**Kick-off: remote-controlled robot kitten**

Our toy range has nothing for children of three and up who want a pet that performs. Sales want a battery-powered kitten that obeys a remote. Plan for 100,000 a year.

**What it does**
- Walks at 50 mm/s or more on a hard indoor floor, sits, waves a paw, lies on its belly and gets up again, and tips onto its face for a handstand.
- Obeys our existing 38 kHz infrared handset from any side, and answers a hand clap and a touch on the chin. It makes sounds and its ears glow.
- Styling is settled: pink and cream, large head, raised curled tail, collar with a bell that jingles.

**Size and power**
- Stands 145 mm high, within 5 mm. The carton leaves 190 mm for length and 115 mm for width.
- 400 g at most, battery included, handset excluded.
- 3.7 V rechargeable supply, with one hour of mixed play per charge. It charges at 5 V from any USB-C lead. A parent can change the battery with a screwdriver, and a child cannot reach it.

**Rough handling**
- EN 71-1 and EN 62115 apply. Anything a child can grip stays on under a 90 N pull, or 50 N if it is 6 mm across or less.
- Children will force the limbs. Each joint must pass 0.4 N·m without damage and work afterwards.
- A 5 mm probe must not enter between limb and body at a joint.
- Dry indoor use only.

**Who makes it**
We do, on our own moulding and assembly lines, so the parts should suit quick, repeatable assembly by hand. As a toy maker we have a toolroom, injection, blow and rotational moulding, die casting, pressing, welding, painting, pad printing and sewing. Outside suppliers cover springs, turned and sintered parts, rubber, foam, electronics, motors and batteries.

Please come back with a layout, the load cases and a check against each point above.

## Design

## What the tricks ask of a leg

At the 400 g limit the kitten weighs 3.9 N. I set the leg axes 53 mm above the floor.

- **Getting up from the belly:** the legs start level. If two of them do the work, each needs 3.9/2 × 0.053 = 0.10 N·m.
- **A bad moment:** one level leg carries everything, 0.21 N·m.
- **A child forcing a leg:** 0.4 N·m must pass without damage.
- **Walking:** a leg that swings from 20° one way to 25° the other moves the paw 53 × (sin 20° + sin 25°) = 41 mm. Two such strokes a second give 81 mm/s before slip. A 50° swing in 0.25 s needs 200°/s.

The tricks take a shoulder from 90° forward, lying down, to 50° back, for the handstand. The shapes let it turn 92° forward and 50° back, and a hip 60° forward and 180° back.

## How many motors

| Option | Result |
|---|---|
| One motor with cranks to all legs | Walks, but cannot set legs separately to sit, lie or wave |
| Eight drives, with knees | At an estimated 33 g a drive, 264 g of the 400 g |
| Four ready-made micro servos | Usually have no clutch, so a forced leg strips their teeth |
| **Four rigid legs, each with its own geared motor** | Can take every pose the tricks need; chosen |

A motor in line with its leg is the simplest drive, but the torso is only 27.2 mm from its middle to the rim under the thigh. An 18.6 mm motor leaves 8.6 mm for reduction, clutch and sensor. So the motors lie beside the leg axis, across the middle of the body. Two gear cases close back to back over a pair of motors, and each case drives one leg. The pair is 40.6 mm wide over its bearing pads.

## From 12,000 rpm to a paw

Three 38:10 stages and one 40:10 stage give 219.5:1, so the leg turns at 328°/s unloaded. I allow 0.9 efficiency a mesh, 0.66 in all.

| Case | Needed | Available |
|---|---|---|
| Getting up | 0.10 N·m | 0.11 N·m at 0.28 A |
| One leg lifts all | 0.21 N·m | 0.27 N·m, with current held to 0.67 A |
| Walking speed | 200°/s | 228°/s at 0.11 N·m |

The last pinion meets the output gear over 7 mm at module 0.5. At 0.4 N·m a tooth carries 0.4/0.010 = 40 N, about 31 MPa at the root. The shaft's narrowest driven section is a 5.2 mm hexagon with a 1.9 mm bore: 16 × 400/(π × 5.2³ × 0.98) = 15 MPa.

## When a child bends a leg

Without a release, 20 N at the paw puts 1.06 N·m on the joint. The output teeth would then see about 82 MPa, more than acetal takes. So the output gear runs loose on its shaft, and a spring holds it on six 45° ramps. Forced, it climbs 0.6 mm and slips.

The spring has 1 mm wire, a 7.6 mm mean diameter and four active coils, so 5.6 N/mm. Pressed from 13.7 to 7.9 mm at the crest, it gives 33 N. The ramps alone then need 33 N × 6.4 mm × tan(45° + friction angle) = 0.26 to 0.29 N·m at a friction of 0.1 to 0.15. Rubbing along the teeth and shaft adds to that, and I estimate slip at 0.32 to 0.40 N·m.

The angle sensor sits on the leg's side of the clutch, so the controller still knows the pose after a slip. Its 333° track covers the hip's 240°.

## Keeping everything attached at 90 N

- **Leg:** an axial screw draws it onto a tapered, keyed hexagon. The shaft's 9 mm flange bears on the gear cover: 90/19.4 mm² = 4.6 MPa. A cover screw on either side of the shaft takes the pull.
- **Ears:** a head screw passes through a tab on each. The net section is 4.3 × 2.2 mm, so 9.5 MPa.
- **Tail:** a stiff upright tail is a hazard to a child who falls on it, so it is silicone, with 90/(π × 4.5²) = 1.4 MPa in the stem. A rigid root inside it takes a screw. Unless the silicone bonds to that root, its plug through the 3 mm eye bears 90/(2 × 7.1) = 6.4 MPa in shear, close to what silicone stands, so the bond must be proven or the eye enlarged.
- **Nose:** 4.6 mm across, so 50 N applies. Its peg is staked behind the face.

## Reaching the handset from any side

A receiver behind the face would be blind from the rear. It sits under the crown, below a rod of infrared-passing polycarbonate. A 45° cone in the rod's top turns level beams downward. Polycarbonate reflects totally above about 39°, so the cone has no coating. The head leans 12° forward, which brings level beams from behind to about 37°, where only about a quarter of the light is reflected. If the range from behind falls short, the cone must be metallised.

A microphone hears claps, a copper foil behind the chin senses touch, and a lamp stands in each ear's root. The speaker fires through a grille in the back of the head.

## Battery, boards and wires

A 550 mAh cell lies in the belly. The gearboxes reach 15.2 mm below the axes. Under them come a 1.2 mm roof, 1 mm of squeezed foam and the 6 mm cell. One captive screw holds the door.

Four motors at their limit and 0.2 A for the rest draw 4 × 0.67 + 0.2 = 2.9 A. The cell gives 3 A, so the limiters' tolerance has yet to be worked out; if it exceeds that margin, their sense resistors must be larger. A resettable fuse in each motor lead opens on a blocked leg if the controller fails.

The main board hangs under the back. Drive leads rise to it between the gearboxes, and no wire enters a leg. Two leads pass through a 9.6 × 16 mm slot in the neck. The power switch in the head only works a transistor on the main board, so no motor current passes the neck.

## Materials and tools for 100,000 a year

| Pieces | Material | Process | What it asks of the shape |
|---|---|---|---|
| Head, torso and leg shells, door, neck, trim | ABS | Injection moulding | Walls about 2 mm, draft, stepped seams |
| Gear cases, covers, most gears | Acetal | Injection moulding; three-plate tools for gears | Rounded inside corners; gates clear of running faces |
| Third gear, tail root | PA6-GF30 | Injection moulding | Hidden or sunk gates |
| Clutch ring, output shaft | PA6, to run against acetal | Injection moulding | Parting at the shaft's flange |
| Crown window | PC | Injection moulding | Polished cone; gate on the flange |
| Tail | Silicone | Moulded over its root | Blade with an eye to grip |
| Soles | TPE | Injection moulding | Flange trapped in the paw |
| Clutch spring | Spring steel | Coiled | Seats at both ends |
| Foam pad; boards | EVA foam; FR4 | Die-cut; etched and populated | Flat outlines |

Motors, steel pins, sensors, cell, speaker, connectors and screws are bought.

## Building it, and opening it again

1. Press pinions on motors and stack the clutches on their shafts.
2. Close each pair of cases over its motors, load the gears, grease, and fit covers and sensors.
3. Fill both head halves and close them. Weld the bell round its ball and screw it to the collar.
4. Screw tail, collar, head and main board to the back shell.
5. Lay the gearboxes in the belly shell, plug the leads and close the torso. Its seam lies level with the leg axes, so the gearboxes drop in with their shafts.
6. Fit the cell and door. Close each leg round its sole, screw it to its shaft and cement a paw badge over the screw.

To open the torso, take out four screws in the belly and lift the back. The leads have 40 mm of slack for their plugs.

## Check against the brief

| Target | Verdict |
|---|---|
| 100,000 a year | To be tested; a single-cavity shell tool at 40 s a shot runs 1,100 h |
| 145 ± 5 mm high | Met: 146 mm, over the crown window |
| 190 × 115 mm | Met: 171 × 100 mm |
| 400 g | To be tested; estimated 370 g without wires |
| 50 mm/s | To be tested; 81 mm/s before slip |
| Sit, wave, lie, get up, handstand | To be tested; torque suffices for getting up, at 0.10 of the 0.27 N·m available briefly |
| Handset, clap, chin, sound, ears | To be tested |
| 3.7 V, one hour | Voltage met; time to be tested. The average must stay below 0.55 A, and four legs working steadily draw 1.3 A, or 25 min; if mixed play averages more than 0.55 A, the kitten needs a larger cell |
| USB-C charging | To be tested; the 5 V socket is in the back of the head, but the charger's circuit is not drawn |
| Battery change | Met: one screw, then a plug |
| 90 N and 50 N pulls | To be tested; stresses as above, but those of bell, nose and badges are still to be worked out |
| 0.4 N·m at a joint | To be tested |
| 5 mm probe | Missed below the rim: the probe fits between shank and belly, where the space is over 5 mm and narrows as the leg swings. Under the thigh the gap is only 1.0 to 1.6 mm. A swinging shank can catch a child's finger against the belly, so before release the belly's sides and the inner sides of shanks and paws must be made flat, to pass each other less than 5 mm apart at every angle. The paws, which now reach under the belly, must then pass outside it, within the 115 mm width and with the handstand's 50° back kept. The model still lacks these flat sides, and its paws still reach under the belly |
| EN 71-1, EN 62115 | To be tested |
| Dry indoor use | Met: no seals needed |
| Settled styling | Looks met: pink and cream shells, curled tail, collar with a bell. Its jingle is to be tested, as a steel ball may only rattle in a plastic bell |
| Quick assembly by hand | To be tested; there are 59 screws |

Weak spots:
- The clutch must slip above the motor's 0.27 N·m and below 0.4 N·m. Friction decides that narrow band, and my estimate touches its top. This stays open until slip is measured on moulded parts and the spring's length set to suit.
- There is no brake. A shorted motor only slows a sinking leg, so friction must hold a pose. That isn't shown yet; if it fails, the controller must power the motors to hold.
- Front and hind legs can meet, so firmware must avoid those poses. A paw pushes with up to 0.27/0.053 = 5 N at its sole, and harder nearer the leg's axis, which can pinch a finger between two legs. Before release the controller must also back off any leg that stalls.
- Removing a leg destroys its cemented badge.

design.py (build123d, millimetres) builds the pieces and their assembly, and ends with product, the parts list, where each made piece names the folder of its shop programs. Its other words: bodies: what moves as one, the first standing still; joins: how the copies of a body hold; joints: a tree, each at 0 in the pose drawn; holds_by: the pair that keeps a setting, or hand, or load; rattles: tumbles in a closed room; stops: copies that meet at the end of a range; couples: gears, screws, belts and cables; springs: their two ends; cables: drawn only; order: each copy with the way it comes from, and how far; show: about six seconds of the product at work; yearly: how many are made in a year; spec: the ratings, loads, sizes and flows of such a product; turn: leaves its place by turning; drives: what moves each axis; balances: it walks, flies, swims or balances; tolerances: datums, sizes and fits that matter, by piece. Part 1 of 3:

FILE: design.py
"""Remote-controlled robot kitten: four rigid legs, each turned by its own geared motor."""

import functools
import math

from build123d import *


# ---- Skeleton: x to the cat's left, y toward its tail
AXIS_Z = 53  # height of all four leg axes, and of the torso's seam
SHOULDER_Y, HIP_Y = -35, 37
NECK_AT, HEAD_TILT = (0, -39, 75.5), 12

# ---- Moulding: head, torso and legs are hollow, so each has a seam and screw wells
WALL = 2.0
DRAFT, BOSS_DRAFT = 0.6, 1.0  # pilots, ribs and gearbox; bosses and wells
RIB = 1.15  # at its crest
SKIN_DRAFT = 1.5  # sculpted faces, at the seam
SHUT_OFF = 4  # windows and notches, where a mould's cavity and core shut on each other
LIP, LIP_HIGH = (1.02, 1.93), 0.8  # stepped shell joint: from and to, below the skin
REBATE, REBATE_DEEP = (0.9, 2.6), 0.95
SHELL_PILOT, SHELL_CLEAR, SHELL_WELL = 1.9, 2.6, 4.9  # for 2.3 mm tapping screws
SMALL_PILOT, SMALL_CLEAR = 1.65, 2.2  # for 2 mm tapping screws
BOSS_D, SMALL_BOSS_D, WELL_BOSS_D = 4.6, 4.0, 7.4
PLAY = 0.12  # between moulded pieces that slip or turn in each other

# ---- Sculpted forms: two poles on an axis, and rows (place on the axis, centre, half width, depth on the -side, depth on the +side)
# full: 2 is an ellipse, 3 nearly square, for the -side and the +side
HEAD = dict(poles=(-8, 70.5), full=(2.35, 2.1), rows=((2, 0, 27, 37.5, 23), (14, 0, 39, 50.5, 31.5), (32, 0, 43, 47.5, 35.5), (50, 0, 38.5, 39.5, 31.5), (63, 0, 27, 26, 18)))
TORSO = dict(poles=(-67, 68.5), full=(2.4, 2.5), rows=((-58, 0, 20, 16.5, 19), (-33, 0, 25.8, 27.2, 30), (0, 0, 25.4, 29.5, 33.5), (33, 0, 26, 23.6, 36.5), (56, 0, 21.5, 16.4, 27)))
EAR = dict(poles=(-22, 20.5), full=(3.0, 2.1), rows=((-3, 0, 16, 3.6, 8.5), (7, -0.2, 12.6, 3.2, 6.5), (16, 0.4, 7.3, 2.2, 3.4)))
# Leg rows run up from the axis, with the centre counted forward, and the depths inward and outward
FRONT_LEG = dict(
    y=SHOULDER_Y, seam=32, rim=16.5, flare=22, blend=2, paw_ahead=7,
    thigh=dict(poles=(-26, 15.5), full=(3.0, 2.1), rows=((-18, -1, 10.7, 8.5, 10.2), (-3, -0.3, 15, 11, 12.2), (9, -0.8, 11.4, 9, 8.5))),
    shank=dict(poles=(-47, -6), full=(2.0, 2.0), rows=((-34, 1, 10.5, 10.2, 10.4), (-26, -0.5, 10.8, 10, 10.8), (-18, -1.5, 10.3, 8.9, 10.3))),
    paw=dict(poles=(-52.5, -31.5), full=(2.1, 2.1), toes=(42, 88), rows=((-50, 6.6, 12.8, 13, 12.3), (-43, 7, 15.6, 16, 15), (-35.5, 5.8, 13, 13.2, 12.5))))
HIND_LEG = dict(
    y=HIP_Y, seam=33.5, rim=17.6, flare=12, blend=2.5, paw_ahead=-7,
    thigh=dict(poles=(-22.5, 18), full=(3.0, 2.1), rows=((-15, 0, 13, 9, 8), (0, 1.2, 17.8, 11, 9.6), (12, 2, 12.4, 8.5, 6.5))),
    shank=dict(poles=(-47, -2), full=(2.0, 2.0), rows=((-34, -11, 11, 10.3, 11.2), (-24, -9.3, 11.9, 10.5, 11.5), (-14, -5, 11.6, 9, 9.3))),
    paw=dict(poles=(-52.5, -31.5), full=(2.1, 2.1), toes=(42, 88), rows=((-50, -7.2, 13, 12.4, 13.4), (-43, -6.8, 15.8, 15.1, 16.4), (-35.5, -8.2, 13, 12.4, 13.5))))
# Degrees; positive swings the paw back. Inward a leg meets the belly, and the front one meets the chin
RANGES = {"front": [-92, 50], "hind": [-60, 180]}
# The leg's angle at which its shaft's key points at the sensor's tags, the middle of the 333 degree track; the dead gap stays 46 degrees or more beyond the range
TRACK_MIDDLE = {"front": 0, "hind": 60}
FLANK_X, FLANK_R = -15.5, 42  # arc round the belly, which the inside of a front shank is hollowed to
TOE_GROOVE, TOE_SPREAD = 0.085, 9  # share of the paw's radius; degrees
LENGTHWISE = Plane((0, 0, 0), x_dir=(0, 1, 0), z_dir=(0, 0, 1))  # torso: parted level
UPRIGHT = Plane((0, 0, 0), x_dir=(0, 0, 1), z_dir=(0, 1, 0))  # head and ears: parted into front and back

# ---- Head, from the middle of its floor
FLOOR_LINE = ((-60, 1.05), (0, 0), (15, 0.25), (45, 8.5))  # (y, z)
EYE_AT, EYE_SIZE, EYE_SUNK, EYE_PROUD = (20.6, 37.5), (11.5, 11.5), 0.9, 0.2
EYE_PEGS, PEG_D, PEG_LONG = ((16, 34), (24, 41)), 2.5, 5
EYE_TAB, EYE_TAB_END = (1.2, 4), -27.5  # behind the eye's outer rim; it carries the gate through a window, into the head
EYE_TAB_PLAY, EYE_SILL = 0.3, 3  # so far behind the skin the window's inner edge is cut blunt
NOSE_Z, NOSE_D = 27.8, 4.6
NOSE_SEAT, NOSE_GRIP, STAKE = 1.0, 2.2, (4, 0.8)  # its seat, the boss behind it and its staked head
NOSE_FIN = 1.0  # on its peg, toward the chin; it carries the gate through a slot, into the head
EAR_ROOT, EAR_SPLAY, EAR_LEAN, EAR_FOOT, EAR_WALL = (32, 54), 45, 20, -4, 1.5
EAR_HOLLOW, EAR_HOLLOW_FLOOR = ((-10.5, -1.6), (8.3, -1.6), (-0.3, 14)), -1.0
EAR_TAB_AT, EAR_TAB_WIDE, EAR_TAB_THICK = (-7, -9.2), 8, 2.2
EAR_NOTCH = {-1: 2.2, 1: 0.3}  # under the ear's foot, in face and back; in the face it runs out of the wall, and leaves no feather edge
LAMP_Y, LAMP_D = 2.3, 3
CROWN_Z = HEAD["poles"][1]
WINDOW_D, WINDOW_PROUD, WINDOW_FLANGE_D, WINDOW_FLANGE_Z = 3.8, 1.3, 6.6, (67.3, 68.3)
WINDOW_GATE_FLAT = 0.6  # on the flange, so that the gate's vestige clears the groove
# The window is a light pipe: a polished cone in its top mirrors the remote's level beam down the rod, onto the receiver's lens
PIPE_FOOT, MIRROR_R, MIRROR_DEEP = 63.4, 1.5, 1.5
CHEEK_SCREW, CHEEK_SEAT, CHEEK_JOINT, EAR_SEAT = (26, 14), -8, -11, 0.5  # y of the screws' heads, and where the cheek's bosses meet
FACE_CLEAR, FACE_FLOOR, FACE_RIBS, FACE_MOAT_D = 13, 1.6, -22, 8.6  # the face's bosses are cored to the wall: clear so far from the screw's head, then a pilot
HEAD_BOARD, HEAD_BOARD_AT, HEAD_BOARD_HOLE, HEAD_BOARD_CLEAR = (32, 28), (0, -5.8, 49), (12.5, 2), 2.7
SPEAKER_D, SPEAKER_HIGH, SPEAKER_AT, MAGNET_D, CLAMP_X, CLAMP_THICK = 27, 5, (0, 25.5, 24), 12, 19, 1.6
GRILLE, GRILLE_WIDE = ((-7, 12), (-3.5, 17), (0, 19), (3.5, 17), (7, 12)), 1.6  # (height, length) of each slot
MIC_D, MIC_HIGH, MIC_AT = 6, 2.7, (17, 25.5, 43)
SWITCH_AT, SWITCH_TRAVEL, SOCKET_AT, SOCKET_MOUTH, PORT_SCREW_X = (0, 22.6, 51), 3, (0, 25.4, 43), 32.6, 7.5  # flanges, in the back of the head
FOIL, FOIL_Z = (24, 7), 9.5

# ---- Neck, collar and bell, in the head's frame
NECK_D, NECK_FLANGE_D, NECK_WALL, NECK_SCREW_X, NECK_KEY = 22, 29, 2.4, 7.8, (3, 13)
NECK_WAY = (9.6, 16)
COLLAR_Y, COLLAR_WALL, COLLAR_TOP, COLLAR_TOP_TILT = -3, 2.0, 1.3, 3
COLLAR_BAND = ((25.2, -16), (28.4, -6), (29.2, 4))  # (radius, z)
COLLAR_SEAT = ((-36, -15.3), (-3, -4.4), (32, -2))  # (y, z) of the arc on which it lies
PEDESTAL_R, PEDESTAL_SLOPE = 14, 13.5
BELL_AT, BELL_TILT, BELL_R, BELL_WALL, BELL_STEM = (0, -42.6, -10.9), 27, 8.3, 1.5, 12.5
BELL_STEM_D, BELL_STEM_TALL, BELL_BLEND = 5.2, 8.4, 0.8  # thick enough to take a screw
BELL_SEAT, BELL_WASHER = BELL_STEM + 3.2, (2.7, 6, 0.5)  # where its washer bears, inside the collar
BELL_KEY, BELL_CROWN, BELL_THICKER = (2.35, 4.2), 5.4, 0.4  # the back half thickens toward a flat crown under the stem
BELL_SLOTS, BELL_SLOT_WIDE, BELL_SLOT_FROM, BELL_SLOT_TO, JINGLE_D = 8, 2.1, 5.7, 3.4, 8

# ---- Torso, from the level of the axes
RIM_X, RIM_CONE, RIM_EDGE = 27.5, 3, 1.6
LUG_U, LUG_X, LUG_THICK, TORSO_SEAT = -21, 9, 2.3, -3.2  # the shell screws also clamp the gearboxes
SADDLES = (-9, 11)  # y of the ribs that hold the gearboxes
CRADLE_PLAY, CRADLE_Z, FENCE_X, FENCE_Z, CHEEKS, CHEEK_Z = 0.05, -4.5, 12, -12.2, (-14, 16), -9.5  # ribs that locate them at nose, tail and covers
CELL, CELL_Y, CELL_Z, FOAM, PAD, PAD_CORNER = (25, 36, 6), -5, -23.4, 1.0, (20, 30, 1.5), 2  # the pad is squeezed to FOAM
DOOR, DOOR_Y, DOOR_LEDGE, DOOR_SCREW_Y, DOOR_TAB = (29, 53), -4.5, -22.5, 18, (7, 1.8, 1.3)
NICHE, CELL_SOCKET, CELL_SOCKET_EARS = (18, 6.5), (9.9, 9, 5.8), (13.4, 1.2)  # finger room ahead of the cell, and the socket in its front wall
DOOR_WASHER = (1.94, 4.5, 0.4)  # grips the thread, and keeps the screw in the door
BOARD, BOARD_AT, BOARD_HOLES, BOARD_THICK = (36, 56), (0, 16, 21.6), ((0, -4), (0, 20)), 1.2
# Keyed sockets: (width, depth, height), and their middles on the boards
DRIVE_SOCKET, LEAD_SOCKET, SUPPLY_SOCKET, PORT_SOCKET, HEAD_SOCKET = (8, 3.2, 4.2), (4.25, 3.2, 4.2), (10, 8.2, 3.8), (6.75, 5.5, 3.5), (11.8, 5.5, 3.5)
DRIVE_SOCKETS_AT = ((4.3, -15), (-12.9, -15), (12.9, -15), (-4.3, -15))
SUPPLY_SOCKET_AT, PORT_SOCKET_AT, HEAD_SOCKET_AT, HEAD_BOARD_SOCKET_AT, RECEIVER_AT = (-11.8, -23.5), (12, -24.8), (0.6, -24.8), (0, -10.8), (0, 11)
LEAD_SOCKETS_AT = {"left lamp": (-12.5, 10.5), "right lamp": (12.5, 10.5), "foil": (-12, -5.2), "speaker": (12, -10.5), "microphone": (-12, -10.5)}  # on the head board
TAIL_ROOT, TAIL_ROOT_D, TAIL_FOOT, TAIL_FLAT = (44, 33), 10.6, 28, 4.3
TAIL_STEP, TAIL_BOSS, TAIL_BLADE, TAIL_EYE_D = 31, (5.4, 4.6), (3, 6), 3
TAIL_FLOOR, TAIL_PILOT, TAIL_CLEAR = 2, (2.4, 6.4), 3.3  # a 3 mm screw draws the root onto the socket's floor
# (y, z, radius) along the tail; the last is the knob's centre
TAIL = ((44, 33.5, 4.4), (48.5, 38.3, 4.5), (57, 42.6, 4.6), (66, 47.5, 4.9), (70.3, 55.8, 5.2), (68, 63.4, 5.2), (60.5, 66.5, 5.7), (52, 64.6, 6.8))

# ---- Legs, from the cat's middle on the leg's axis
THIGH_X = 28.2
HUB_D, HUB_X, SHAFT_END, HUB_TOP = 11, 23.5, 30.2, 32
HUB_GRIP = 0.05  # the axle screw draws the hub this tight on the shaft's tapered hexagon
THIGH_SCREW_Z, PAW_SCREW_Z, KNEE_Z = 9.5, -41.5, (-13, -29)  # screws and cross ribs
SOLE, SOLE_FLANGE, SOLE_LEVELS = (8.5, 10), 1.5, (0.9, 3.4, 4.6)
SOLE_BEANS = ((0, 2.8, 4.4), (0, -7, 2.3), (5.2, -3.9, 2.1), (-5.2, -3.9, 2.1))  # (x, y, radius)
BADGE = ((0, 1, 3.8, 2.4), (2.2, -3.8, 2.5, 1.3), (-2.2, -3.8, 2.5, 1.3))  # (across, up, lobe, pad)
BADGE_THICK, BADGE_SUNK, BADGE_PLAY, BADGE_TILT, BADGE_LIFT = 1.4, 1.2, 0.2, 8, {"front": 0, "hind": 2.4}
BADGE_RIM, BADGE_RELIEF = 0.7, 0.35  # its raised border and pads
BADGE_PEG, GLUE_PLAY = (5, 3), 0.06  # solvent-cemented into its tube and seat, over 90 mm2
BADGE_TAB = (1.1, 1.4, 2.4)  # behind each small lobe, through a window in the seat; one carries the gate into the leg

# ---- Gearbox half: z outward along the leg's axis, x toward the middle of the cat
FINE, COARSE, PINION_TEETH, WHEEL_TEETH, OUTPUT_TEETH = 0.4, 0.5, 10, 38, 40
SHIFT, PRESSURE = 0.35, 20
# In modules: (addendum, thinning for backlash, root radius). The stronger gear of a pair gives up the backlash
TOOTH_FORMS = {(FINE, PINION_TEETH): (1, 0, 0.3), (FINE, WHEEL_TEETH): (1, 0.18, 0.38), (COARSE, PINION_TEETH): (0.92, 0.15, 0.3), (COARSE, OUTPUT_TEETH): (1, 0, 0.38)}
RATIO = (WHEEL_TEETH / PINION_TEETH) ** 3 * OUTPUT_TEETH / PINION_TEETH  # 219.5
FINE_CENTRES, COARSE_CENTRES = FINE * (PINION_TEETH + WHEEL_TEETH) / 2, COARSE * (PINION_TEETH + OUTPUT_TEETH) / 2
MOTOR_AT = Vector(24, 7.6)
GEAR1_AT = MOTOR_AT + Vector(FINE_CENTRES, 0).rotate(Axis.Z, -88)
GEAR3_AT = Vector(COARSE_CENTRES, 0).rotate(Axis.Z, 26)
GEAR2_AT = GEAR3_AT + ((GEAR1_AT - GEAR3_AT).normalized() * FINE_CENTRES).rotate(Axis.Z, -math.degrees(math.acos((GEAR1_AT - GEAR3_AT).length / 2 / FINE_CENTRES)))
MOTOR_D, MOTOR_FLAT, MOTOR_LONG, MOTOR_NOSE_D, MOTOR_TAIL_D, PIN_D = 15.5, 12, 18.6, 5.5, 4, 1.5  # 030 can
MOTOR_KEY, PINION_GRIP = 0.5, 0.03  # the shaft's flat, from its axis, carries the torque; the light press only seats the pinion
CASE_X, CASE_HALF, CASE_WALL, CASE_HIGH, CASE_CORNERS = (-12.4, 33.9), 15.2, 1.4, 18, (12, 3.5)
CROSS_WALL, MOTOR_PLATE = (15.1, 16.1), (9.4, 10.9)
CASE_ROUND, MOTOR_EDGE = CASE_WALL / 2, 0.5  # inside corners; those of the motor room follow the can's edge
COVER_THICK, COVER_SCREWS, CASE_SCREW, CASE_SEAT, CASE_PEG = 1.5, ((31, 12.3), (31, -12.3)), (11.5, 11.4), 2.5, (3, 11.5)
BEARING_SCREWS, BEARING_PAD_D, COVER_RIB_X, COVER_LIP = ((-3.5, 12.4), (-3.5, -12.4)), 29.8, 5.6, (1.3, 2.4)  # a pull on the leg goes through a thick, ribbed pad to a screw on either side
PINION_WIDE, SHORT_PINION, WHEEL_WIDE, LONG_PINION, LAST_WHEEL = 2.5, 3.5, 1.4, 7.9, 3
PINION_Z, GEAR1_Z, GEAR2_Z, GEAR3_Z, END_PLAY = 15.3, 12.8, 11.1, 3.4, 0.1
GATE_R, GATE_DIMPLE, WEB_R, WEB_SUNK = 4.2, (2.4, 0.55), (2.9, 5.8), 1  # the gates lie sunk, deeper than a vestige stands, outside the thrust faces
GATE_RELIEF = 0.4  # the cover stands back so far over the path of the first gear's gate
PINS = ((GEAR1_AT, 10.4, 10, 0.45), (GEAR2_AT, 8, 10, 0.45), (GEAR3_AT, 1, 16, 0.7))  # (centre, foot, length, room over it: ISO 2338's tolerance and 0.2)
PIN_GRIP, PIN_SLIP, PIN_PLAY, LEAD_IN = 0.04, 0.02, 0.06, 0.3  # pressed in the case, slipped in the cover, running in the gears
PIN_TRAVEL = 0.3  # of the short pins in the cover's slots: the pins' distances scatter by 0.12 either way
THRUST_OFFSET = 0.65  # of the cover's thrust bosses from their pins, away from the tooth tips of the wheel beside each
# Clutch: the ring is pressed on the shaft's hexagon; the output gear is free on the shaft, and rides up the ring's ramps against the spring.
RING_Z, RING_D, RING_THICK, RING_GRIP = 3.6, 15.2, 2.8, 0.06
OUTPUT_Z, OUTPUT_WIDE, OUTPUT_WEB, OUTPUT_RIM_D = 3.4, 7, 1.8, 15.7
DOGS, DOG_R, DOG_WIDE, DOG_HIGH, DOG_FLANK = 6, (5.4, 7.4), 2.4, 0.6, 45
INNER_JOURNAL, GEAR_JOURNAL, OUTER_JOURNAL, CLUTCH_HEX, LEG_HEX, JOURNAL_PLAY = 5, 6.1, 7, 5.2, 6, 0.1
FLANGE_D, FLANGE_Z, RETAINER_THICK = 9, (16.7, 17.9), 0.8
RETAINER_FIT = [-0.05, 0.03]  # limits of the inner journal: it is also the seat of a standard push-on clip, for shafts of 5 +-0.05
SPRING_D, SPRING_WIRE, SPRING_COILS, SPRING_FREE = 8.6, 1.0, 4, 13.7
WEB_Z = RING_Z + RING_THICK
SPRING_Z = WEB_Z + OUTPUT_WEB
SPRING_FITTED = FLANGE_Z[0] - SPRING_Z
SENSOR_Z, SENSOR_D, SENSOR_THICK, SENSOR_ROTOR_D, SENSOR_SCREW = 20.3, 16, 2.4, 10, (4.5, -9.5)


# ---------------------------------------------------------------- sculpted forms
def station(form, t, inset=0.0):
    """Place, centre, half width and both depths at t (-1 to 1 between the poles), inset below the skin."""
    a, b = form["poles"]
    knots = [(2 * row[0] - a - b) / (b - a) for row in form["rows"]]
    weights = [math.prod((t - j) / (k - j) for j in knots if j != k) for k in knots]
    dome = math.sqrt(1 - t * t)
    sizes = [dome * (sum(w * row[i] / math.sqrt(1 - k * k) for w, row, k in zip(weights, form["rows"], knots)) - inset) for i in (2, 3, 4)]
    return ((a + b) / 2 + t * ((b - a) / 2 - inset), sum(w * row[1] for w, row in zip(weights, form["rows"])), *sizes)


def stations(form, inset, count=25):
    return [station(form, -math.cos(0.03 + (math.pi - 0.06) * k / (count - 1)), inset) for k in range(count)]


def depth(form, side, place, across):
    """How far the skin stands off the seam at that spot."""
    a, b = form["poles"]
    _, centre, half, *depths = station(form, (2 * place - a - b) / (b - a))
    n = form["full"][side > 0]
    return depths[side > 0] * (1 - abs((across - centre) / half) ** n) ** (1 / n)


def arch(form, row, side, steep, past):
    """Half a section, from seam to seam; it leans in from the seam by the draft."""
    place, centre, half, *depths = row
    n, toes, high = form["full"][side > 0], form.get("toes", ()), depths[side > 0] + past
    lean, steps, points = min(math.tan(math.radians(SKIN_DRAFT)) * steep * high, 0.3 * half), 36 if toes else 14, []
    for turn in (math.pi * i / steps for i in range(steps + 1)):
        r = (abs(math.cos(turn)) ** n + abs(math.sin(turn)) ** n) ** (-1 / n)
        if 0 < turn < 3:
            r *= 1 - TOE_GROOVE * math.sin(turn) ** 0.3 * sum(math.exp(-abs(math.degrees(turn) - toe) / TOE_SPREAD) for toe in toes)
        u, v = r * math.cos(turn), r * math.sin(turn)
        points.append(Vector(place, centre + (half - lean * v) * u, side * (high * v - past)))
    ways = [Vector(0, -lean, way * side * high) * (math.pi / steps) for way in (1, -1)]
    return Edge.make_spline(points, ways, parameters=list(range(steps + 1)), scale=False)


def sculpt(form, side, at, inset=0.0, past=0.0):
    """The lofted solid on one side of the seam, or on both (side 0); a room reaches past the seam."""
    rows, sections = stations(form, inset), []
    for k, row in enumerate(rows):
        before, after = rows[max(k - 1, 0)], rows[min(k + 1, len(rows) - 1)]
        steep = min(math.hypot(1, (abs(after[2] - before[2]) + abs(after[1] - before[1])) / (after[0] - before[0])), 5)
        first = arch(form, row, side or 1, steep, past)
        sections.append(at.location * Wire([first, Edge.make_line(first @ 1, first @ 0) if side else arch(form, row, -1, steep, past)]))
    return Solid.make_loft(sections)


def seam_face(form, at, inset):
    """The form's outline on its seam."""
    rows = stations(form, inset)
    points = [Vector(r[0], r[1] + r[2]) for r in rows[1:-1]] + [Vector(rows[-1][0], rows[-1][1])] + [Vector(r[0], r[1] - r[2]) for r in rows[-2:0:-1]] + [Vector(rows[0][0], rows[0][1])]
    return at.location * Face(Wire([Edge.make_spline(points, periodic=True)]))


def seam_band(outline, insets, way, high):
    """Lip or rebate: the band between two insets of an outline, raised along way."""
    band = outline(insets[0]) - outline(insets[1])
    return [Solid.extrude(face, Vector(way) * high) for face in band.faces()]


def cone(start, way, d, long, draft=0.0):
    """A round boss or hole from start along way; it widens by draft."""
    plane, end = Plane(start, z_dir=way), d / 2 + long * math.tan(math.radians(draft))
    return Solid.make_cone(d / 2, end, long, plane) if draft else Solid.make_cylinder(d / 2, long, plane)


def pilot(start, way, d, deep):
    """The hole for a tapping screw; it narrows toward its floor."""
    return cone(start, way, d, deep, -DRAFT)


def rib(start, end, way, high):
    """A rib with its crest from start to end; it thickens along way, toward the wall that it stands on."""
    start, end = Vector(start), Vector(end)
    with BuildPart() as web:
        with BuildSketch(Plane((start + end) / 2, x_dir=end - start, z_dir=way)):
            Rectangle((end - start).length, RIB)
        extrude(amount=high, taper=-DRAFT)
    return web.part


def across_x(edges, wide=120):
    """A side profile, drawn in (y, z), run right across the cat."""
    return Solid.extrude(Plane.YZ.offset(-wide / 2).location * Face(Wire(edges)), (wide, 0, 0))


def both(*spot):
    return [(s * spot[0], *spot[1:]) for s in (1, -1)]


def mirrored(part):
    with BuildPart() as twin:
        add(part)
        mirror(about=Plane.YZ, mode=Mode.REPLACE)
    return twin.part


X, Y, Z = Vector(1, 0, 0), Vector(0, 1, 0), Vector(0, 0, 1)
BASE = (Align.CENTER, Align.CENTER, Align.MIN)
TORSO_PLACE = Pos(0, 0, AXIS_Z)
HEAD_PLACE = Pos(NECK_AT) * Rot(HEAD_TILT, 0, 0)
HEAD_ON_TORSO = TORSO_PLACE.inverse() * HEAD_PLACE
BELL_ON_HEAD = Pos(BELL_AT) * Rot(BELL_TILT - 90, 0, 0)


def ear_place(hand):
    return Pos(hand * EAR_ROOT[0], 0, EAR_ROOT[1]) * Rot(0, hand * EAR_SPLAY, 0) * Rot(-EAR_LEAN, 0, 0)


# ---------------------------------------------------------------- the skin
@functools.cache
def head_body(side, inset=0.0, past=0.0):
    """Face (side -1) or back (side 1) of the head, on its flat floor."""
    line = [(y, z + inset) for y, z in FLOOR_LINE]
    with BuildPart() as body:
        add(sculpt(HEAD, side, UPRIGHT, inset, past))
        add(across_x(Wire.make_polygon([*line, (line[-1][0], -20), (line[0][0], -20)]).edges()), mode=Mode.SUBTRACT)
    return body.part


def head_outline(inset):
    return seam_face(HEAD, UPRIGHT, inset) - Solid.make_box(120, 20, 20, Plane((-60, -10, inset - 20)))


def ear_heel(foot=EAR_FOOT):
    """Behind its edge the ear's foot runs level in the head, so that the rear shell slides over it."""
    return Plane((0, 0, foot), z_dir=Z.rotate(Axis.X, EAR_LEAN + 1))


@functools.cache
def ear_body(inset=0.0, foot=EAR_FOOT):
    with BuildPart() as body:
        add(sculpt(EAR, 0, UPRIGHT, inset))
        split(bisect_by=Plane.XY.offset(foot))
        split(bisect_by=ear_heel(foot))
    return body.part


@functools.cache
def collar_seat(lower=0.0):
    """What stands under the collar: a saddle, with a pedestal for the head."""
    line = [(y, z - lower) for y, z in COLLAR_SEAT]
    top = -COLLAR_WALL - lower
    with BuildPart() as seat:
        add(across_x([Edge.make_three_point_arc(*line), *Wire.make_polygon([line[-1], (line[-1][0], -40), (line[0][0], -40), line[0]], close=False).edges()]))
        add(cone((0, 0, top), -Z, 2 * (PEDESTAL_R - lower * 0.8), 20, PEDESTAL_SLOPE))
    return seat.part


def rim(leg, hand, side, inset):
    """The raised round rim that a thigh runs on."""
    r, x = leg["rim"] - inset, RIM_X - inset
    edge = x - r * math.tan(math.radians(RIM_CONE))
    with BuildPart() as boss:
        with BuildSketch() as profile:
            Polygon((8, 0), (x, 0), (edge, r), (edge - 5.5, r + 5.5 * math.tan(math.radians(leg["flare"]))), (12, r + 5.5 * math.tan(math.radians(leg["flare"])) - 2.5), (8, r - 3), align=None)
            fillet(profile.vertices().sort_by(Axis.X)[-2], max(RIM_EDGE - inset / 2, 0.5))
        revolve(axis=Axis.X)
    return Pos(0, leg["y"], 0) * Rot(0, 0, 90 - 90 * hand) * Rot(-90 * side, 0, 0) * boss.part


@functools.cache
def torso_body(side, inset=0.0, past=0.0):
    """Belly (side -1) or back (side 1) of the torso, with its four rims."""
    with BuildPart() as rims:
        add([rim(leg, hand, side, inset) for leg in (FRONT_LEG, HIND_LEG) for hand in (1, -1)])
        split(bisect_by=Plane.XY.offset(-side * past), keep=Keep.TOP if side > 0 else Keep.BOTTOM)
    with BuildPart() as recess:
        add(cone((0, NECK_AT[1] + COLLAR_Y, -1), Z, 2 * (COLLAR_BAND[-1][0] + inset), 40, 1))
        add(HEAD_ON_TORSO * collar_seat(inset * 1.05), mode=Mode.SUBTRACT)
    with BuildPart() as body:
        add(sculpt(TORSO, side, LENGTHWISE, inset, past))
        add(rims.part)
        for leg in () if inset else LEGS.values():  # outside, each rim blends into the flank
            flank = max(body.faces().filter_by(GeomType.BSPLINE), key=lambda face: face.area)
            fillet([edge for face in body.faces().filter_by(GeomType.CONE) for edge in face.edges() if edge in flank.edges() and edge.center().Y * leg["y"] > 0], leg["blend"])
        if side > 0:
            add(recess.part, mode=Mode.SUBTRACT)
    return body.part


def leg_plane(leg):
    return Plane((leg["seam"], 0, 0), x_dir=(0, 0, 1), z_dir=(1, 0, 0))


LEGS = {"front": FRONT_LEG, "hind": HIND_LEG}


@functools.cache
def leg_body(kind, side, inset=0.0, past=0.0):
    """Inner (side -1) or outer (side 1) half of a left leg: thigh, shank and paw."""
    leg = LEGS[kind]
    with BuildPart() as body:
        for limb in ("shank", "thigh"):
            add(sculpt(leg[limb], side, leg_plane(leg), inset, past))
        if side < 0 and kind == "front":  # so that it tucks under far enough to tip into the handstand
            add(Rot(-RANGES[kind][1], 0, 0) * cone((FLANK_X, -20, 0), Y, 2 * (FLANK_R + inset), 90), mode=Mode.SUBTRACT)
        add(sculpt(leg["paw"], side, leg_plane(leg), inset, past))
        if side < 0:  # flat against the rim, and sloping away beyond it
            add(cone((THIGH_X + inset, 0, 0), -X, 2 * (leg["rim"] + 1.5 + inset * 0.4), 8.5 + inset, 45), mode=Mode.SUBTRACT)
    return body.part


def leg_outline(kind, inset):
    faces = [seam_face(LEGS[kind][limb], leg_plane(LEGS[kind]), inset) for limb in ("shank", "thigh", "paw")]
    return faces[0] + faces[1:]


@functools.cache
def collar_body(inset=0.0):
    band = [(r - inset, z) for r, z in COLLAR_BAND]
    with BuildPart() as body:
        with BuildSketch(Plane.XZ.offset(-COLLAR_Y)):
            with BuildLine():
                ThreePointArc(*band)
                Polyline(band[-1], (0, band[-1][1]), (0, band[0][1]), band[0])
            make_face()
        revolve(axis=Axis((0, COLLAR_Y, 0), Z))
        add(collar_seat(-inset), mode=Mode.SUBTRACT)
    return body.part


def tail_stem():
    path = Edge.make_spline([(0, y, z) for y, z, _ in TAIL])
    girth = Edge.make_spline([(path.param_at_point((0, y, z)), r) for y, z, r in TAIL], parameters=[path.param_at_point((0, y, z)) for y, z, _ in TAIL])
    rings = [(path @ (k / 20), path % (k / 20), girth.geom_adaptor().Value(k / 20).Y()) for k in range(21)]
    end, way, r = rings[-1]
    rings += [(end + way * r * math.sin(a), way, r * math.cos(a)) for a in (0.35, 0.7, 1.0, 1.25, 1.42, 1.53)]
    return Solid.make_loft([Wire.make_circle(r, Plane(at, x_dir=X, z_dir=way)) for at, way, r in rings])


# ---------------------------------------------------------------- head
def ear_screw(hand):
    return (ear_place(hand) * Pos(hand * EAR_TAB_AT[0], -EAR_TAB_THICK / 2, EAR_TAB_AT[1])).position


def ear_plane(hand, y):
    return Plane(ear_place(hand) * Pos(0, y, 0) * Rot(-90, 0, 0))


HEAD_SCREWS = [Vector(x, CHEEK_SEAT, z) for x, z in both(*CHEEK_SCREW)] + [Vector(ear_screw(h).X, EAR_SEAT, ear_screw(h).Z) for h in (1, -1)]
HEAD_BOARD_SCREWS = [Vector(HEAD_BOARD_AT) + (x, BOARD_THICK, z) for x, z in both(*HEAD_BOARD_HOLE)]


@functools.cache
def face_boss_holes():
    """Stepped cores that run down the face's six long bosses to the wall, so that the cheeks and the brow don't sink"""
    holes = []
    for at in HEAD_SCREWS + HEAD_BOARD_SCREWS:
        step = at - Y * FACE_CLEAR
        holes += [cone(step, Y, SHELL_CLEAR - 0.15, FACE_CLEAR - 1, DRAFT), pilot(step, -Y, SHELL_PILOT, step.Y - on_face(at.X, at.Z).Y) & head_body(-1, FACE_FLOOR, 0.5)]
    return holes


def ear_holes(side, play=0.12):
    """The notches for the ears in the face (side -1) or the back (side 1), each open toward the other shell."""
    floor = EAR_FOOT - EAR_NOTCH[side]
    edge = seam_face(EAR, UPRIGHT, -play - 0.1).split(Plane.XY.offset(floor - 0.1))
    left = [ear_place(1) * (ear_body(-play, floor) - Pos(0, -2 * play, 0) * ear_hollow()), Solid.extrude(ear_place(1) * edge, Y * -side * 8)]
    return left + [mirrored(solid) for solid in left]


def head_wells():
    """The four screw wells in the back of the head"""
    return [cone(at, Y, SHELL_WELL, 40, BOSS_DRAFT) for at in HEAD_SCREWS]


def neck_hole():
    return cone((0, 0, -1), Z, NECK_D + 0.3, 5)


def neck_key_notch():
    return Solid.make_box(NECK_KEY[0] + 0.2, NECK_KEY[1] + 1.2, 5, Plane((-NECK_KEY[0] / 2 - 0.1, -NECK_KEY[1] - 0.2, -1)))


def window_seat():
    return [cone((0, 0, 64), Z, WINDOW_D + 0.2, 8), cone((0, 0, WINDOW_FLANGE_Z[0] - 0.05), Z, WINDOW_FLANGE_D + 0.2, WINDOW_FLANGE_Z[1] - WINDOW_FLANGE_Z[0] + 0.1)]


def window_pad(side):
    """The thickening under the crown that takes the window's flange."""
    with BuildPart() as pad:
        with BuildSketch(Plane((0, -side * 0.6, WINDOW_FLANGE_Z[0] + 2), x_dir=X, z_dir=Y * side)):
            Rectangle(WINDOW_FLANGE_D + 2.2, 6)
        extrude(amount=16, taper=-BOSS_DRAFT)
    return pad.part


def nose_seat():
    return cone(NOSE_AT + Y * NOSE_SEAT, -Y, NOSE_D + 0.1, 4)


def nose_fin(play=0.0):
    with BuildPart() as fin:
        Box(NOSE_D, NOSE_FIN + play, NOSE_GRIP + play, align=(Align.MIN, Align.CENTER, Align.MAX))
        Cylinder((NOSE_D + play) / 2, 8, mode=Mode.INTERSECT)
    return fin.part


def eye_prism(grow=0.0):
    return Solid.extrude(Face(Wire([Edge.make_ellipse(EYE_SIZE[0] + grow, EYE_SIZE[1] + grow, Plane.XZ.offset(20))])), (0, -40, 0)).moved(Pos(EYE_AT[0], 0, EYE_AT[1]))


def on_face(x, z, under=0.0):
    return Vector(x, under - depth(HEAD, -1, z, x), z)


NOSE_AT = on_face(0, NOSE_Z)
NOSE_PLACE = Location(Plane(NOSE_AT + Y * NOSE_SEAT, x_dir=-Z, z_dir=-Y))


def eye_bed(under=0.0, play=0.0):
    """What lies behind the eye, less the room of its tab."""
    thick, wide = EYE_TAB
    with BuildPart() as bed:
        add(sculpt(HEAD, -1, UPRIGHT, EYE_SUNK + under))
        with Locations((EYE_AT[0] + EYE_SIZE[0], EYE_TAB_END + play, EYE_AT[1])):
            Box(2 * (thick + play), 12, wide + 2 * play, align=(Align.CENTER, Align.MAX, Align.CENTER), mode=Mode.SUBTRACT)
    return bed.part


@functools.cache
def eye_recess():
    x, half = EYE_AT[0] + EYE_SIZE[0] - EYE_TAB[0], EYE_TAB[1] / 2 + EYE_TAB_PLAY
    low, high = (on_face(x, EYE_AT[1] + z, EYE_SILL) for z in (-half, half))
    sill = Solid.extrude(Face(Wire.make_polygon([low, high, high + Y * 3, low + Y * 3])), X * -2)
    return eye_prism(0.1) - eye_bed(0.02, EYE_TAB_PLAY) + sill


@functools.cache
def make_face_shell():
    pegs = [on_face(*spot) for x, z in EYE_PEGS for spot in both(x, z)]
    board_holes = [at - Y * BOARD_THICK for at in HEAD_BOARD_SCREWS]
    with BuildPart() as moats:  # the wall is thinned round the foot of each long boss, against sink
        add([cone((at.X, -15, at.Z), -Y, FACE_MOAT_D, 40, -BOSS_DRAFT) for at in HEAD_SCREWS + HEAD_BOARD_SCREWS])
        add(head_body(-1, FACE_FLOOR, 0.5), mode=Mode.INTERSECT)
    with BuildPart() as nose_boss:  # slit in front of the nose's gate
        add(cone((0, 0, -NOSE_GRIP), Z, NOSE_D + 1, 3, BOSS_DRAFT))
        Box(NOSE_D, NOSE_FIN + 0.1, 8, align=(Align.MIN, Align.CENTER, Align.CENTER), mode=Mode.SUBTRACT)
    with BuildPart() as room:
        add(head_body(-1, WALL, 0.5))
        add(moats.part)
        add([cone((at.X, CHEEK_JOINT, at.Z), -Y, BOSS_D, 50, DRAFT) for at in HEAD_SCREWS[:2]], mode=Mode.SUBTRACT)
        add([cone((ear_screw(h).X, 0, ear_screw(h).Z), -Y, BOSS_D, 50, DRAFT).split(ear_plane(h, -EAR_TAB_THICK), Keep.BOTTOM) for h in (1, -1)], mode=Mode.SUBTRACT)
        add([cone(at, -Y, BOSS_D, 40, DRAFT) for at in board_holes], mode=Mode.SUBTRACT)
        add([cone(at + Y * (PEG_LONG + 0.5), -Y, PEG_D + 2.2, PEG_LONG + 2, BOSS_DRAFT) for at in pegs], mode=Mode.SUBTRACT)
        add([rib((h * CHEEK_SCREW[0], FACE_RIBS, CHEEK_SCREW[1]), (h * 45, FACE_RIBS, CHEEK_SCREW[1]), -Y, 30) for h in (1, -1)], mode=Mode.SUBTRACT)  # low ribs tie the long bosses to the wall
        add([rib((x, FACE_RIBS, z), (x, FACE_RIBS, -2), -Y, 30) for x, z in both(*CHEEK_SCREW)] + [rib((x, FACE_RIBS, z), (x, FACE_RIBS, CROWN_Z), -Y, 30) for x, _, z in board_holes], mode=Mode.SUBTRACT)
        add([window_pad(-1), NOSE_PLACE * nose_boss.part], mode=Mode.SUBTRACT)
    with BuildPart() as shell:
        add(head_body(-1))
        add(room.part, mode=Mode.SUBTRACT)
        add(seam_band(head_outline, LIP, Y, LIP_HIGH))
        add([eye_recess(), mirrored(eye_recess())], mode=Mode.SUBTRACT)
        add([cone(at - Y * 3, Y, PEG_D, PEG_LONG + 4) for at in [*pegs, NOSE_AT]] + [nose_seat(), NOSE_PLACE * nose_fin(0.1)], mode=Mode.SUBTRACT)
        add(face_boss_holes(), mode=Mode.SUBTRACT)
        for hole in ear_holes(-1):
            add(hole, mode=Mode.SUBTRACT)
        add([neck_hole(), neck_key_notch(), *window_seat()], mode=Mode.SUBTRACT)
        with Locations((0, 0, CROWN_Z)):  # the lip stops short of the window
            Box(WINDOW_FLANGE_D + 1, 2, 8, align=(Align.CENTER, Align.MIN, Align.CENTER), mode=Mode.SUBTRACT)
    return shell.part


PORT_BOSSES = [(x, y, z) for _, y, z in (SWITCH_AT, SOCKET_AT) for x in (PORT_SCREW_X, -PORT_SCREW_X)]


def port_pilots():
    return [pilot(at, Y, SMALL_PILOT, 6) for at in PORT_BOSSES]


def plug_recess(wall=0.0):
    """Room for a USB-C plug's 12.35 x 6.5 grip."""
    with BuildPart() as recess:
        with BuildSketch(Plane.XZ.offset(wall - SOCKET_MOUTH)):
            with Locations((0, SOCKET_AT[2])):
                SlotOverall(13 + 2 * wall, 7 + 2 * wall)
        extrude(amount=-6, taper=-2)
    return recess.part


@functools.cache
def make_rear_head_shell():
    clamp_y = SPEAKER_AT[1] - SPEAKER_HIGH
    clamp_holes = both(CLAMP_X, clamp_y, SPEAKER_AT[2])
    with BuildPart() as seats:
        add(cone(Vector(SPEAKER_AT) - Y * 1.8, Y, SPEAKER_D + 2.4, 14, SKIN_DRAFT))
        add([cone(SPEAKER_AT, -Y, SPEAKER_D + 0.2, 2), cone(SPEAKER_AT, Y, SPEAKER_D - 1.4, 14, -SKIN_DRAFT)], mode=Mode.SUBTRACT)
        add(cone(Vector(MIC_AT) - Y * MIC_HIGH, Y, MIC_D + 2.4, 12, BOSS_DRAFT))
        add([cone(MIC_AT, -Y, MIC_D + 0.1, 4), cone(MIC_AT, Y, MIC_D - 1.2, 12, -BOSS_DRAFT)], mode=Mode.SUBTRACT)
    with BuildPart() as room:
        add(head_body(1, WALL, 0.5))
        add([cone((at.X, y, at.Z), Y, WELL_BOSS_D, 50, BOSS_DRAFT) for at, y in zip(HEAD_SCREWS, (CHEEK_JOINT, CHEEK_JOINT, 0, 0))], mode=Mode.SUBTRACT)
        add([cone(at, Y, SMALL_BOSS_D, 14, BOSS_DRAFT) for at in clamp_holes + PORT_BOSSES] + [plug_recess(1.4)], mode=Mode.SUBTRACT)
        add([rib((h * CHEEK_SCREW[0], 3, CHEEK_SCREW[1]), (h * 45, 3, CHEEK_SCREW[1]), Y, 30) for h in (1, -1)], mode=Mode.SUBTRACT)
        add([seats.part, window_pad(1)], mode=Mode.SUBTRACT)
    with BuildPart() as shell:
        add(head_body(1))
        add(room.part, mode=Mode.SUBTRACT)
        add(seam_band(head_outline, REBATE, Y, REBATE_DEEP), mode=Mode.SUBTRACT)
        for hole in ear_holes(1):
            add(hole, mode=Mode.SUBTRACT)
        add([cone((ear_screw(h).X, 0.4, ear_screw(h).Z), -Y, BOSS_D + 1, 6, -BOSS_DRAFT).split(ear_plane(h, 0), Keep.TOP) for h in (1, -1)])  # these bear on the ears' tabs
        add([cone((at.X, CHEEK_JOINT, at.Z), Y, WELL_BOSS_D, 2 - CHEEK_JOINT, BOSS_DRAFT) for at in HEAD_SCREWS[:2]])  # these reach into the face
        add(head_wells() + [cone(at + Y, -Y, SHELL_CLEAR, 9, BOSS_DRAFT) for at in HEAD_SCREWS], mode=Mode.SUBTRACT)
        add([pilot(at, Y, SMALL_PILOT, 9) for at in clamp_holes] + [cone(MIC_AT, Y, 1.6, 10), plug_recess(), *port_pilots()], mode=Mode.SUBTRACT)
        with BuildSketch(Plane.XZ.offset(-SPEAKER_AT[1])):  # slots for the switch's lever, the charging socket and the sound
            with Locations((0, SWITCH_AT[2])):
                RectangleRounded(3 + SWITCH_TRAVEL + 0.8, 3.6, 0.5)
            with Locations((0, SOCKET_AT[2])):
                SlotOverall(9.3, 3.5)
            for height, long in GRILLE:
                with Locations((0, SPEAKER_AT[2] + height)):
                    SlotOverall(long, GRILLE_WIDE)
        extrude(amount=-12, mode=Mode.SUBTRACT)
        add([neck_hole(), *window_seat()], mode=Mode.SUBTRACT)
    return shell.part


@functools.cache
def make_left_eye():
    with BuildPart() as eye:
        add(eye_prism())
        add(eye_bed(), mode=Mode.SUBTRACT)
        add([cone(on_face(x, z, PEG_LONG), -Y, PEG_D - PLAY, PEG_LONG + 3) for x, z in EYE_PEGS])
        add(sculpt(HEAD, -1, UPRIGHT, -EYE_PROUD), mode=Mode.INTERSECT)
    return eye.part


def make_right_eye():
    return mirrored(make_left_eye())


def nose_blank(tip=None):
    """The nose as moulded; its peg stands out inside the face, to be staked."""
    tip, r = tip or -NOSE_GRIP - STAKE[1] * (STAKE[0] / (PEG_D - PLAY)) ** 2, (PEG_D - PLAY) / 2
    with BuildPart() as nose:
        with BuildSketch(Plane.XZ) as profile:
            Polygon((0, tip), (r, tip), (r, 0), (NOSE_D / 2, 0), (NOSE_D / 2, 3.5), (0, 3.5), align=None)
            fillet(profile.vertices().group_by(Axis.Y)[-1].sort_by(Axis.X)[-1], NOSE_D / 2 - 0.15)
        revolve(axis=Axis.Z)
        add(nose_fin())
    return nose.part


def make_nose():
    with BuildPart() as nose:
        add(nose_blank(-NOSE_GRIP))
        add(cone((0, 0, -NOSE_GRIP), -Z, *STAKE))
    return nose.part


def ear_room():
    """The ear is hollow behind its front wall, with a socket for its lamp"""
    with BuildPart() as room:
        add(sculpt(EAR, 1, UPRIGHT, EAR_WALL))
        split(bisect_by=Plane.XY.offset(EAR_FOOT - 1))
        split(bisect_by=Plane((0, 0, EAR_FOOT), z_dir=Y.rotate(Axis.X, -1)).offset(0.05))
        add(cone((0, LAMP_Y, EAR_FOOT), Z, LAMP_D + 2, 25, DRAFT), mode=Mode.SUBTRACT)
        add([cone((0, LAMP_Y, EAR_FOOT - 0.5), Z, LAMP_D + PLAY, 5.5), cone((0, LAMP_Y, EAR_FOOT + 5), Z, LAMP_D + PLAY, 11, -4)])
    return room.part


def ear_hollow():
    """The three-sided hollow in the ear's front."""
    with BuildPart() as hollow:
        for y, shrink in ((EAR_HOLLOW_FLOOR, 1.7), (-4.5, 0.01)):
            with BuildSketch(Plane.XZ.offset(-y)) as outline:
                Polygon(*EAR_HOLLOW, align=None)
                offset(amount=-shrink, kind=Kind.INTERSECTION)
                fillet(outline.vertices(), 2.4 - shrink * 0.8)
        loft()
    return hollow.part


def ear_tab():
    """One of the head's screws passes through this tab"""
    with BuildPart() as tab:
        with BuildSketch(Plane.XZ):
            with Locations(EAR_TAB_AT):
                Circle(EAR_TAB_WIDE / 2)
                Rectangle(EAR_TAB_WIDE, EAR_FOOT - EAR_TAB_AT[1] + 0.5, align=(Align.CENTER, Align.MIN))
                Circle(1.85, mode=Mode.SUBTRACT)
        extrude(amount=EAR_TAB_THICK)
    return tab.part


@functools.cache
def make_left_ear():
    with BuildPart() as ear:
        add(ear_body())
        add(cone((0, LAMP_Y, EAR_FOOT), Z, LAMP_D + 2, 3, DRAFT))
        add([ear_room(), ear_hollow()], mode=Mode.SUBTRACT)
        add(ear_tab())
    return ear.part


def make_right_ear():
    return mirrored(make_left_ear())


def make_crown_window():
    low, high, top = WINDOW_FLANGE_Z[0] - CROWN_Z, WINDOW_FLANGE_Z[1] - CROWN_Z, WINDOW_PROUD
    foot, r = PIPE_FOOT - CROWN_Z, WINDOW_D / 2
    with BuildPart() as window:
        with BuildSketch(Plane.XZ) as profile:
            Polygon((0, top - MIRROR_DEEP), (0, foot), (r - 0.05, foot), (r, low), (WINDOW_FLANGE_D / 2, low), (WINDOW_FLANGE_D / 2, high), (r, high), (r - 0.04, top), (MIRROR_R, top), align=None)
            fillet(profile.vertices().group_by(Axis.Y)[-1].sort_by(Axis.X)[-1], 0.3)
        revolve(axis=Axis.Z)
        split(bisect_by=Plane.YZ.offset(WINDOW_FLANGE_D / 2 - WINDOW_GATE_FLAT), keep=Keep.BOTTOM)
    return window.part


def make_speaker_clamp():
    with BuildPart() as clamp:
        with BuildSketch():
            SlotCenterToCenter(2 * CLAMP_X, 6.4)
            Circle(MAGNET_D / 2 + 1.4)
            with Locations(*both(CLAMP_X, 0)):
                Circle(SMALL_CLEAR / 2, mode=Mode.SUBTRACT)
        extrude(amount=-CLAMP_THICK)
        with BuildSketch():
            Circle(MAGNET_D / 2 + 1.4)
            Circle(MAGNET_D / 2 + 0.15, mode=Mode.SUBTRACT)
        extrude(amount=1.2)
    return clamp.part


# ---------------------------------------------------------------- neck, collar, bell and tail
NECK_FOOT = 0.1 - COLLAR_WALL
NECK_SHOULDER = WALL + FLOOR_LINE[2][1]


def neck_way(z, high, grow=0.0, flare=0.0):
    """The slot for the head's two leads and their plugs"""
    with BuildPart() as way:
        with BuildSketch(Plane.XY.offset(z)):
            SlotOverall(NECK_WAY[1] + 2 * grow, NECK_WAY[0] + 2 * grow, rotation=90)
        extrude(amount=high, taper=-flare)
    return way.part

def make_neck():
    top, floor = NECK_SHOULDER + NECK_WALL, NECK_FOOT + NECK_WALL
    with BuildPart() as neck:
        with BuildSketch(Plane.XY.offset(NECK_SHOULDER)):
            Circle(NECK_D / 2)
            with Locations((0, -NECK_KEY[1])):
                Rectangle(NECK_KEY[0], 4, align=(Align.CENTER, Align.MIN))
        extrude(amount=NECK_FOOT - NECK_SHOULDER, taper=DRAFT)
        with Locations((0, 0, NECK_SHOULDER)):
            Cylinder(NECK_FLANGE_D / 2, top - NECK_SHOULDER, align=BASE)
        add(cone((0, 0, floor), Z, NECK_D - 2 * NECK_WALL, 6, DRAFT), mode=Mode.SUBTRACT)
        add([cone((x, y, 7), -Z, BOSS_D, 7.5, DRAFT) for x, y in both(NECK_SCREW_X, 0)])
        add([pilot((x, y, NECK_FOOT), Z, SHELL_PILOT, 10) for x, y in both(NECK_SCREW_X, 0)] + [neck_way(NECK_FOOT, NECK_WALL)], mode=Mode.SUBTRACT)
        add([neck_way(floor - 0.4, 0.4, flare=45), neck_way(NECK_FOOT + 0.4, -0.4, flare=45)], mode=Mode.SUBTRACT)  # lead-ins
    return neck.part


COLLAR_RIM = Plane((0, 0, COLLAR_TOP), x_dir=X, z_dir=Z.rotate(Axis.X, COLLAR_TOP_TILT))


def collar_notch():
    """The slot that takes the bell's key and screw."""
    seat = (BELL_ON_HEAD * Pos(0, 0, BELL_SEAT)).position
    with BuildPart() as notch:
        with BuildSketch(Plane.XZ.offset(-seat.Y - 3.5)):
            with Locations((0, seat.Z - 6.2)):
                SlotCenterToCenter(12.4, BELL_KEY[0] + PLAY, rotation=90)
        extrude(amount=9)
    return notch.part


@functools.cache
def collar_room():
    with BuildPart() as room:
        add(collar_body(COLLAR_WALL))
        with Locations(BELL_ON_HEAD * Pos(0, 6, BELL_SEAT)):  # flat seat for the bell's screw
            Box(BELL_WASHER[1] + 0.6, 20, 8, align=(Align.CENTER, Align.CENTER, Align.MAX), mode=Mode.SUBTRACT)
        add([rib((x, -36, z), (x, -PEDESTAL_R, z), -Z, 16) for x, z in both(BELL_WASHER[1] / 2 + 0.8, -1)], mode=Mode.SUBTRACT)  # these take the bell's pull back to the neck
    return room.part


@functools.cache
def make_collar():
    with BuildPart() as collar:
        add(collar_body())
        add(collar_room(), mode=Mode.SUBTRACT)
        split(bisect_by=COLLAR_RIM, keep=Keep.BOTTOM)
        add([collar_notch(), cone((0, 0, -5), Z, NECK_D + 0.3, 8)], mode=Mode.SUBTRACT)
        with Locations((0, 0, -COLLAR_WALL - 0.01)):
            Box(NECK_KEY[0] + 0.2, NECK_KEY[1] + 0.2, 4, align=(Align.CENTER, Align.MAX, Align.MIN), mode=Mode.SUBTRACT)
    return collar.part


def bell_slots(side):
    """Slots that run toward the pole on that side."""
    with BuildPart() as slot:
        with BuildSketch(Plane.XY.offset(side * BELL_SLOT_TO)):
            with Locations((BELL_SLOT_FROM + 2, 0)):
                SlotCenterToCenter(4, BELL_SLOT_WIDE)
        extrude(amount=side * 6)
        add(cone((BELL_SLOT_FROM, 0, side * BELL_SLOT_TO), X, BELL_SLOT_WIDE - 0.1, 4))
    return [Rot(0, 0, 360 / BELL_SLOTS * (k + 0.5)) * slot.part for k in range(BELL_SLOTS)]


def make_bell_front():
    with BuildPart() as half:
        Sphere(BELL_R)
        split(bisect_by=Plane.XY, keep=Keep.BOTTOM)
        Sphere(BELL_R - BELL_WALL, mode=Mode.SUBTRACT)
        with BuildSketch():  # tongue of the ultrasonic weld, as welded: its energy director is left off
            Circle(BELL_R - BELL_WALL + 0.55)
            Circle(BELL_R - BELL_WALL, mode=Mode.SUBTRACT)
        extrude(amount=0.5)
        add([*bell_slots(-1), cone((0, 0, -BELL_R - 1), Z, 3, 3)], mode=Mode.SUBTRACT)
    return half.part


def bell_room(grow=0.0):
    """The hollow of the back half"""
    with BuildPart() as room:
        with Locations((0, 0, -BELL_THICKER)):
            Sphere(BELL_R - BELL_WALL + grow)
        split(bisect_by=Plane.XY.offset(BELL_CROWN), keep=Keep.BOTTOM)
    return room.part


def make_bell_back():
    with BuildPart() as half:
        Sphere(BELL_R, rotation=(0, 0, -90))
        split(bisect_by=Plane.XY)
        with BuildSketch(Plane.XY.offset(BELL_STEM + 1.5)):
            with Locations((0, (BELL_STEM_TALL - BELL_STEM_D) / 2)):
                SlotOverall(BELL_STEM_TALL, BELL_STEM_D, rotation=90)
        extrude(amount=-9, taper=-1)
        fillet([edge for edge in half.edges() if all(abs((edge @ t).length - BELL_R) < 0.01 for t in (0, 0.5, 1)) and min((edge @ t).Z for t in (0, 1)) > 1], BELL_BLEND)
        add(BELL_ON_HEAD.inverse() * collar_body(), mode=Mode.SUBTRACT)
        with Locations((0, 1.4, BELL_R - 2)):  # key in the collar's slot
            Box(*BELL_KEY, BELL_SEAT + 1.8 - BELL_R, align=(Align.CENTER, Align.MIN, Align.MIN))
        add(bell_room(), mode=Mode.SUBTRACT)
        Cylinder(BELL_R - BELL_WALL + 0.57, 0.52, align=BASE, mode=Mode.SUBTRACT)
        add(bell_slots(1)[BELL_SLOTS // 2:], mode=Mode.SUBTRACT)  # toward the chest it has no slots, and carries the stem
        add(pilot((0, 0, BELL_STEM + 1.5), -Z, SHELL_PILOT, 10), mode=Mode.SUBTRACT)
    return half.part


def tail_socket(play=0.0):
    """The tail's root: round, with a flat behind that keeps it from turning."""
    with BuildPart() as root:
        add(cone((0, TAIL_ROOT[0], TAIL_FOOT), Z, TAIL_ROOT_D - 0.2 + 2 * play, TAIL_ROOT[1] - TAIL_FOOT + 40 * play, 0.9))
        with Locations((0, TAIL_ROOT[0] + TAIL_FLAT + play, TAIL_FOOT)):
            Box(12, 3, 2.5, align=(Align.CENTER, Align.MIN, Align.MIN), mode=Mode.SUBTRACT)
    return root.part


def tail_pilot():
    return pilot((0, TAIL_ROOT[0], TAIL_FOOT), Z, *TAIL_PILOT)


@functools.cache
def make_tail_root():
    thick, wide = TAIL_BLADE
    with BuildPart() as root:
        add(tail_socket())
        split(bisect_by=Plane.XY.offset(TAIL_STEP), keep=Keep.BOTTOM)
        add(cone((0, TAIL_ROOT[0], TAIL_STEP), Z, *TAIL_BOSS, -BOSS_DRAFT))
        with BuildSketch(Plane.YZ):
            with Locations(TAIL[1][:2]):
                Circle(wide / 2)
            with BuildLine():
                Line(TAIL[0][:2], TAIL[1][:2])
            trace(line_width=wide - 0.6)
            with Locations(TAIL[1][:2]):
                Circle(TAIL_EYE_D / 2, mode=Mode.SUBTRACT)
        extrude(amount=thick / 2, both=True)
        add(tail_pilot(), mode=Mode.SUBTRACT)
    return root.part


@functools.cache
def tail_body():
    with BuildPart() as knuckle:
        with Locations((0, *TAIL_ROOT)):
            Sphere(TAIL_ROOT_D / 2 - 0.15)
    with BuildPart() as tail:
        add(tail_socket())
        add(knuckle.part)
        add(tail_stem())
        split(bisect_by=Plane.XY.offset(TAIL_STEP))
    return tail.part


@functools.cache
def make_tail():
    with BuildPart() as tail:
        add(tail_body())
        add([make_tail_root(), tail_pilot()], mode=Mode.SUBTRACT)
    return tail.part


# ---------------------------------------------------------------- torso
TORSO_SCREWS = [(x, y) for y in (SHOULDER_Y + LUG_U, HIP_Y - LUG_U) for x in (LUG_X, -LUG_X)]
NECK_SCREWS = [HEAD_ON_TORSO * Pos(x, y, -COLLAR_WALL - WALL * 1.05) for x, y in both(NECK_SCREW_X, 0)]
BAY_TOP = CELL_Z + CELL[2] + FOAM
DOOR_FRONT = DOOR_Y - DOOR[1] / 2
NICHE_FRONT = CELL_Y - CELL[1] / 2 - NICHE[1]
CELL_SOCKET_AT = (0, NICHE_FRONT - CELL_SOCKET[1] / 2, DOOR_LEDGE + 1.4)


def torso_outline(inset):
    return seam_face(TORSO, LENGTHWISE, inset)


def torso_band(insets, high):
    """The stepped joint runs between the rims."""
    with BuildPart() as band:
        add(seam_band(torso_outline, insets, Z, high))
        for leg in LEGS.values():
            with Locations((0, leg["y"], 0)):
                Box(80, 2 * leg["rim"] + (5 if insets == LIP else 4), 10, mode=Mode.SUBTRACT)
    return band.part


def hub_bores():
    return [cone((-40, leg["y"], 0), X, HUB_D + 0.6, 80) & Solid.make_box(20, 200, 40, Plane((x, -100, -20))) for leg in LEGS.values() for x in (22, -42)]


def torso_wells():
    return [cone((x, y, TORSO_SEAT), -Z, SHELL_WELL, 30, BOSS_DRAFT) for x, y in TORSO_SCREWS]


def door_prism(grow, top=DOOR_LEDGE, taper=-1):
    with BuildPart() as prism:
        with BuildSketch(Plane.XY.offset(top)):
            with Locations((0, DOOR_Y)):
                RectangleRounded(DOOR[0] + 2 * grow, DOOR[1] + 2 * grow, 4 + grow)
        extrude(amount=-9, taper=taper)
    return prism.part


def bay_outline(grow, corner):
    """Round the cell, and round the niche for its plug"""
    with BuildSketch() as outline:
        with Locations((0, CELL_Y)):
            RectangleRounded(CELL[0] + 2 * grow, CELL[1] + 2 * grow, corner)
        with Locations((0, NICHE_FRONT - grow + 0.3)):
            RectangleRounded(NICHE[0] + 2 * grow, 2 * NICHE[1], corner, align=(Align.CENTER, Align.MIN))
    return outline.sketch


def battery_bay():
    """The cell's pocket and the door's seat"""
    with BuildPart() as bay:
        extrude(Pos(0, 0, BAY_TOP) * bay_outline(0.3, 0.8), amount=-9, taper=-1)
        add(door_prism(0.2))
    return bay.part
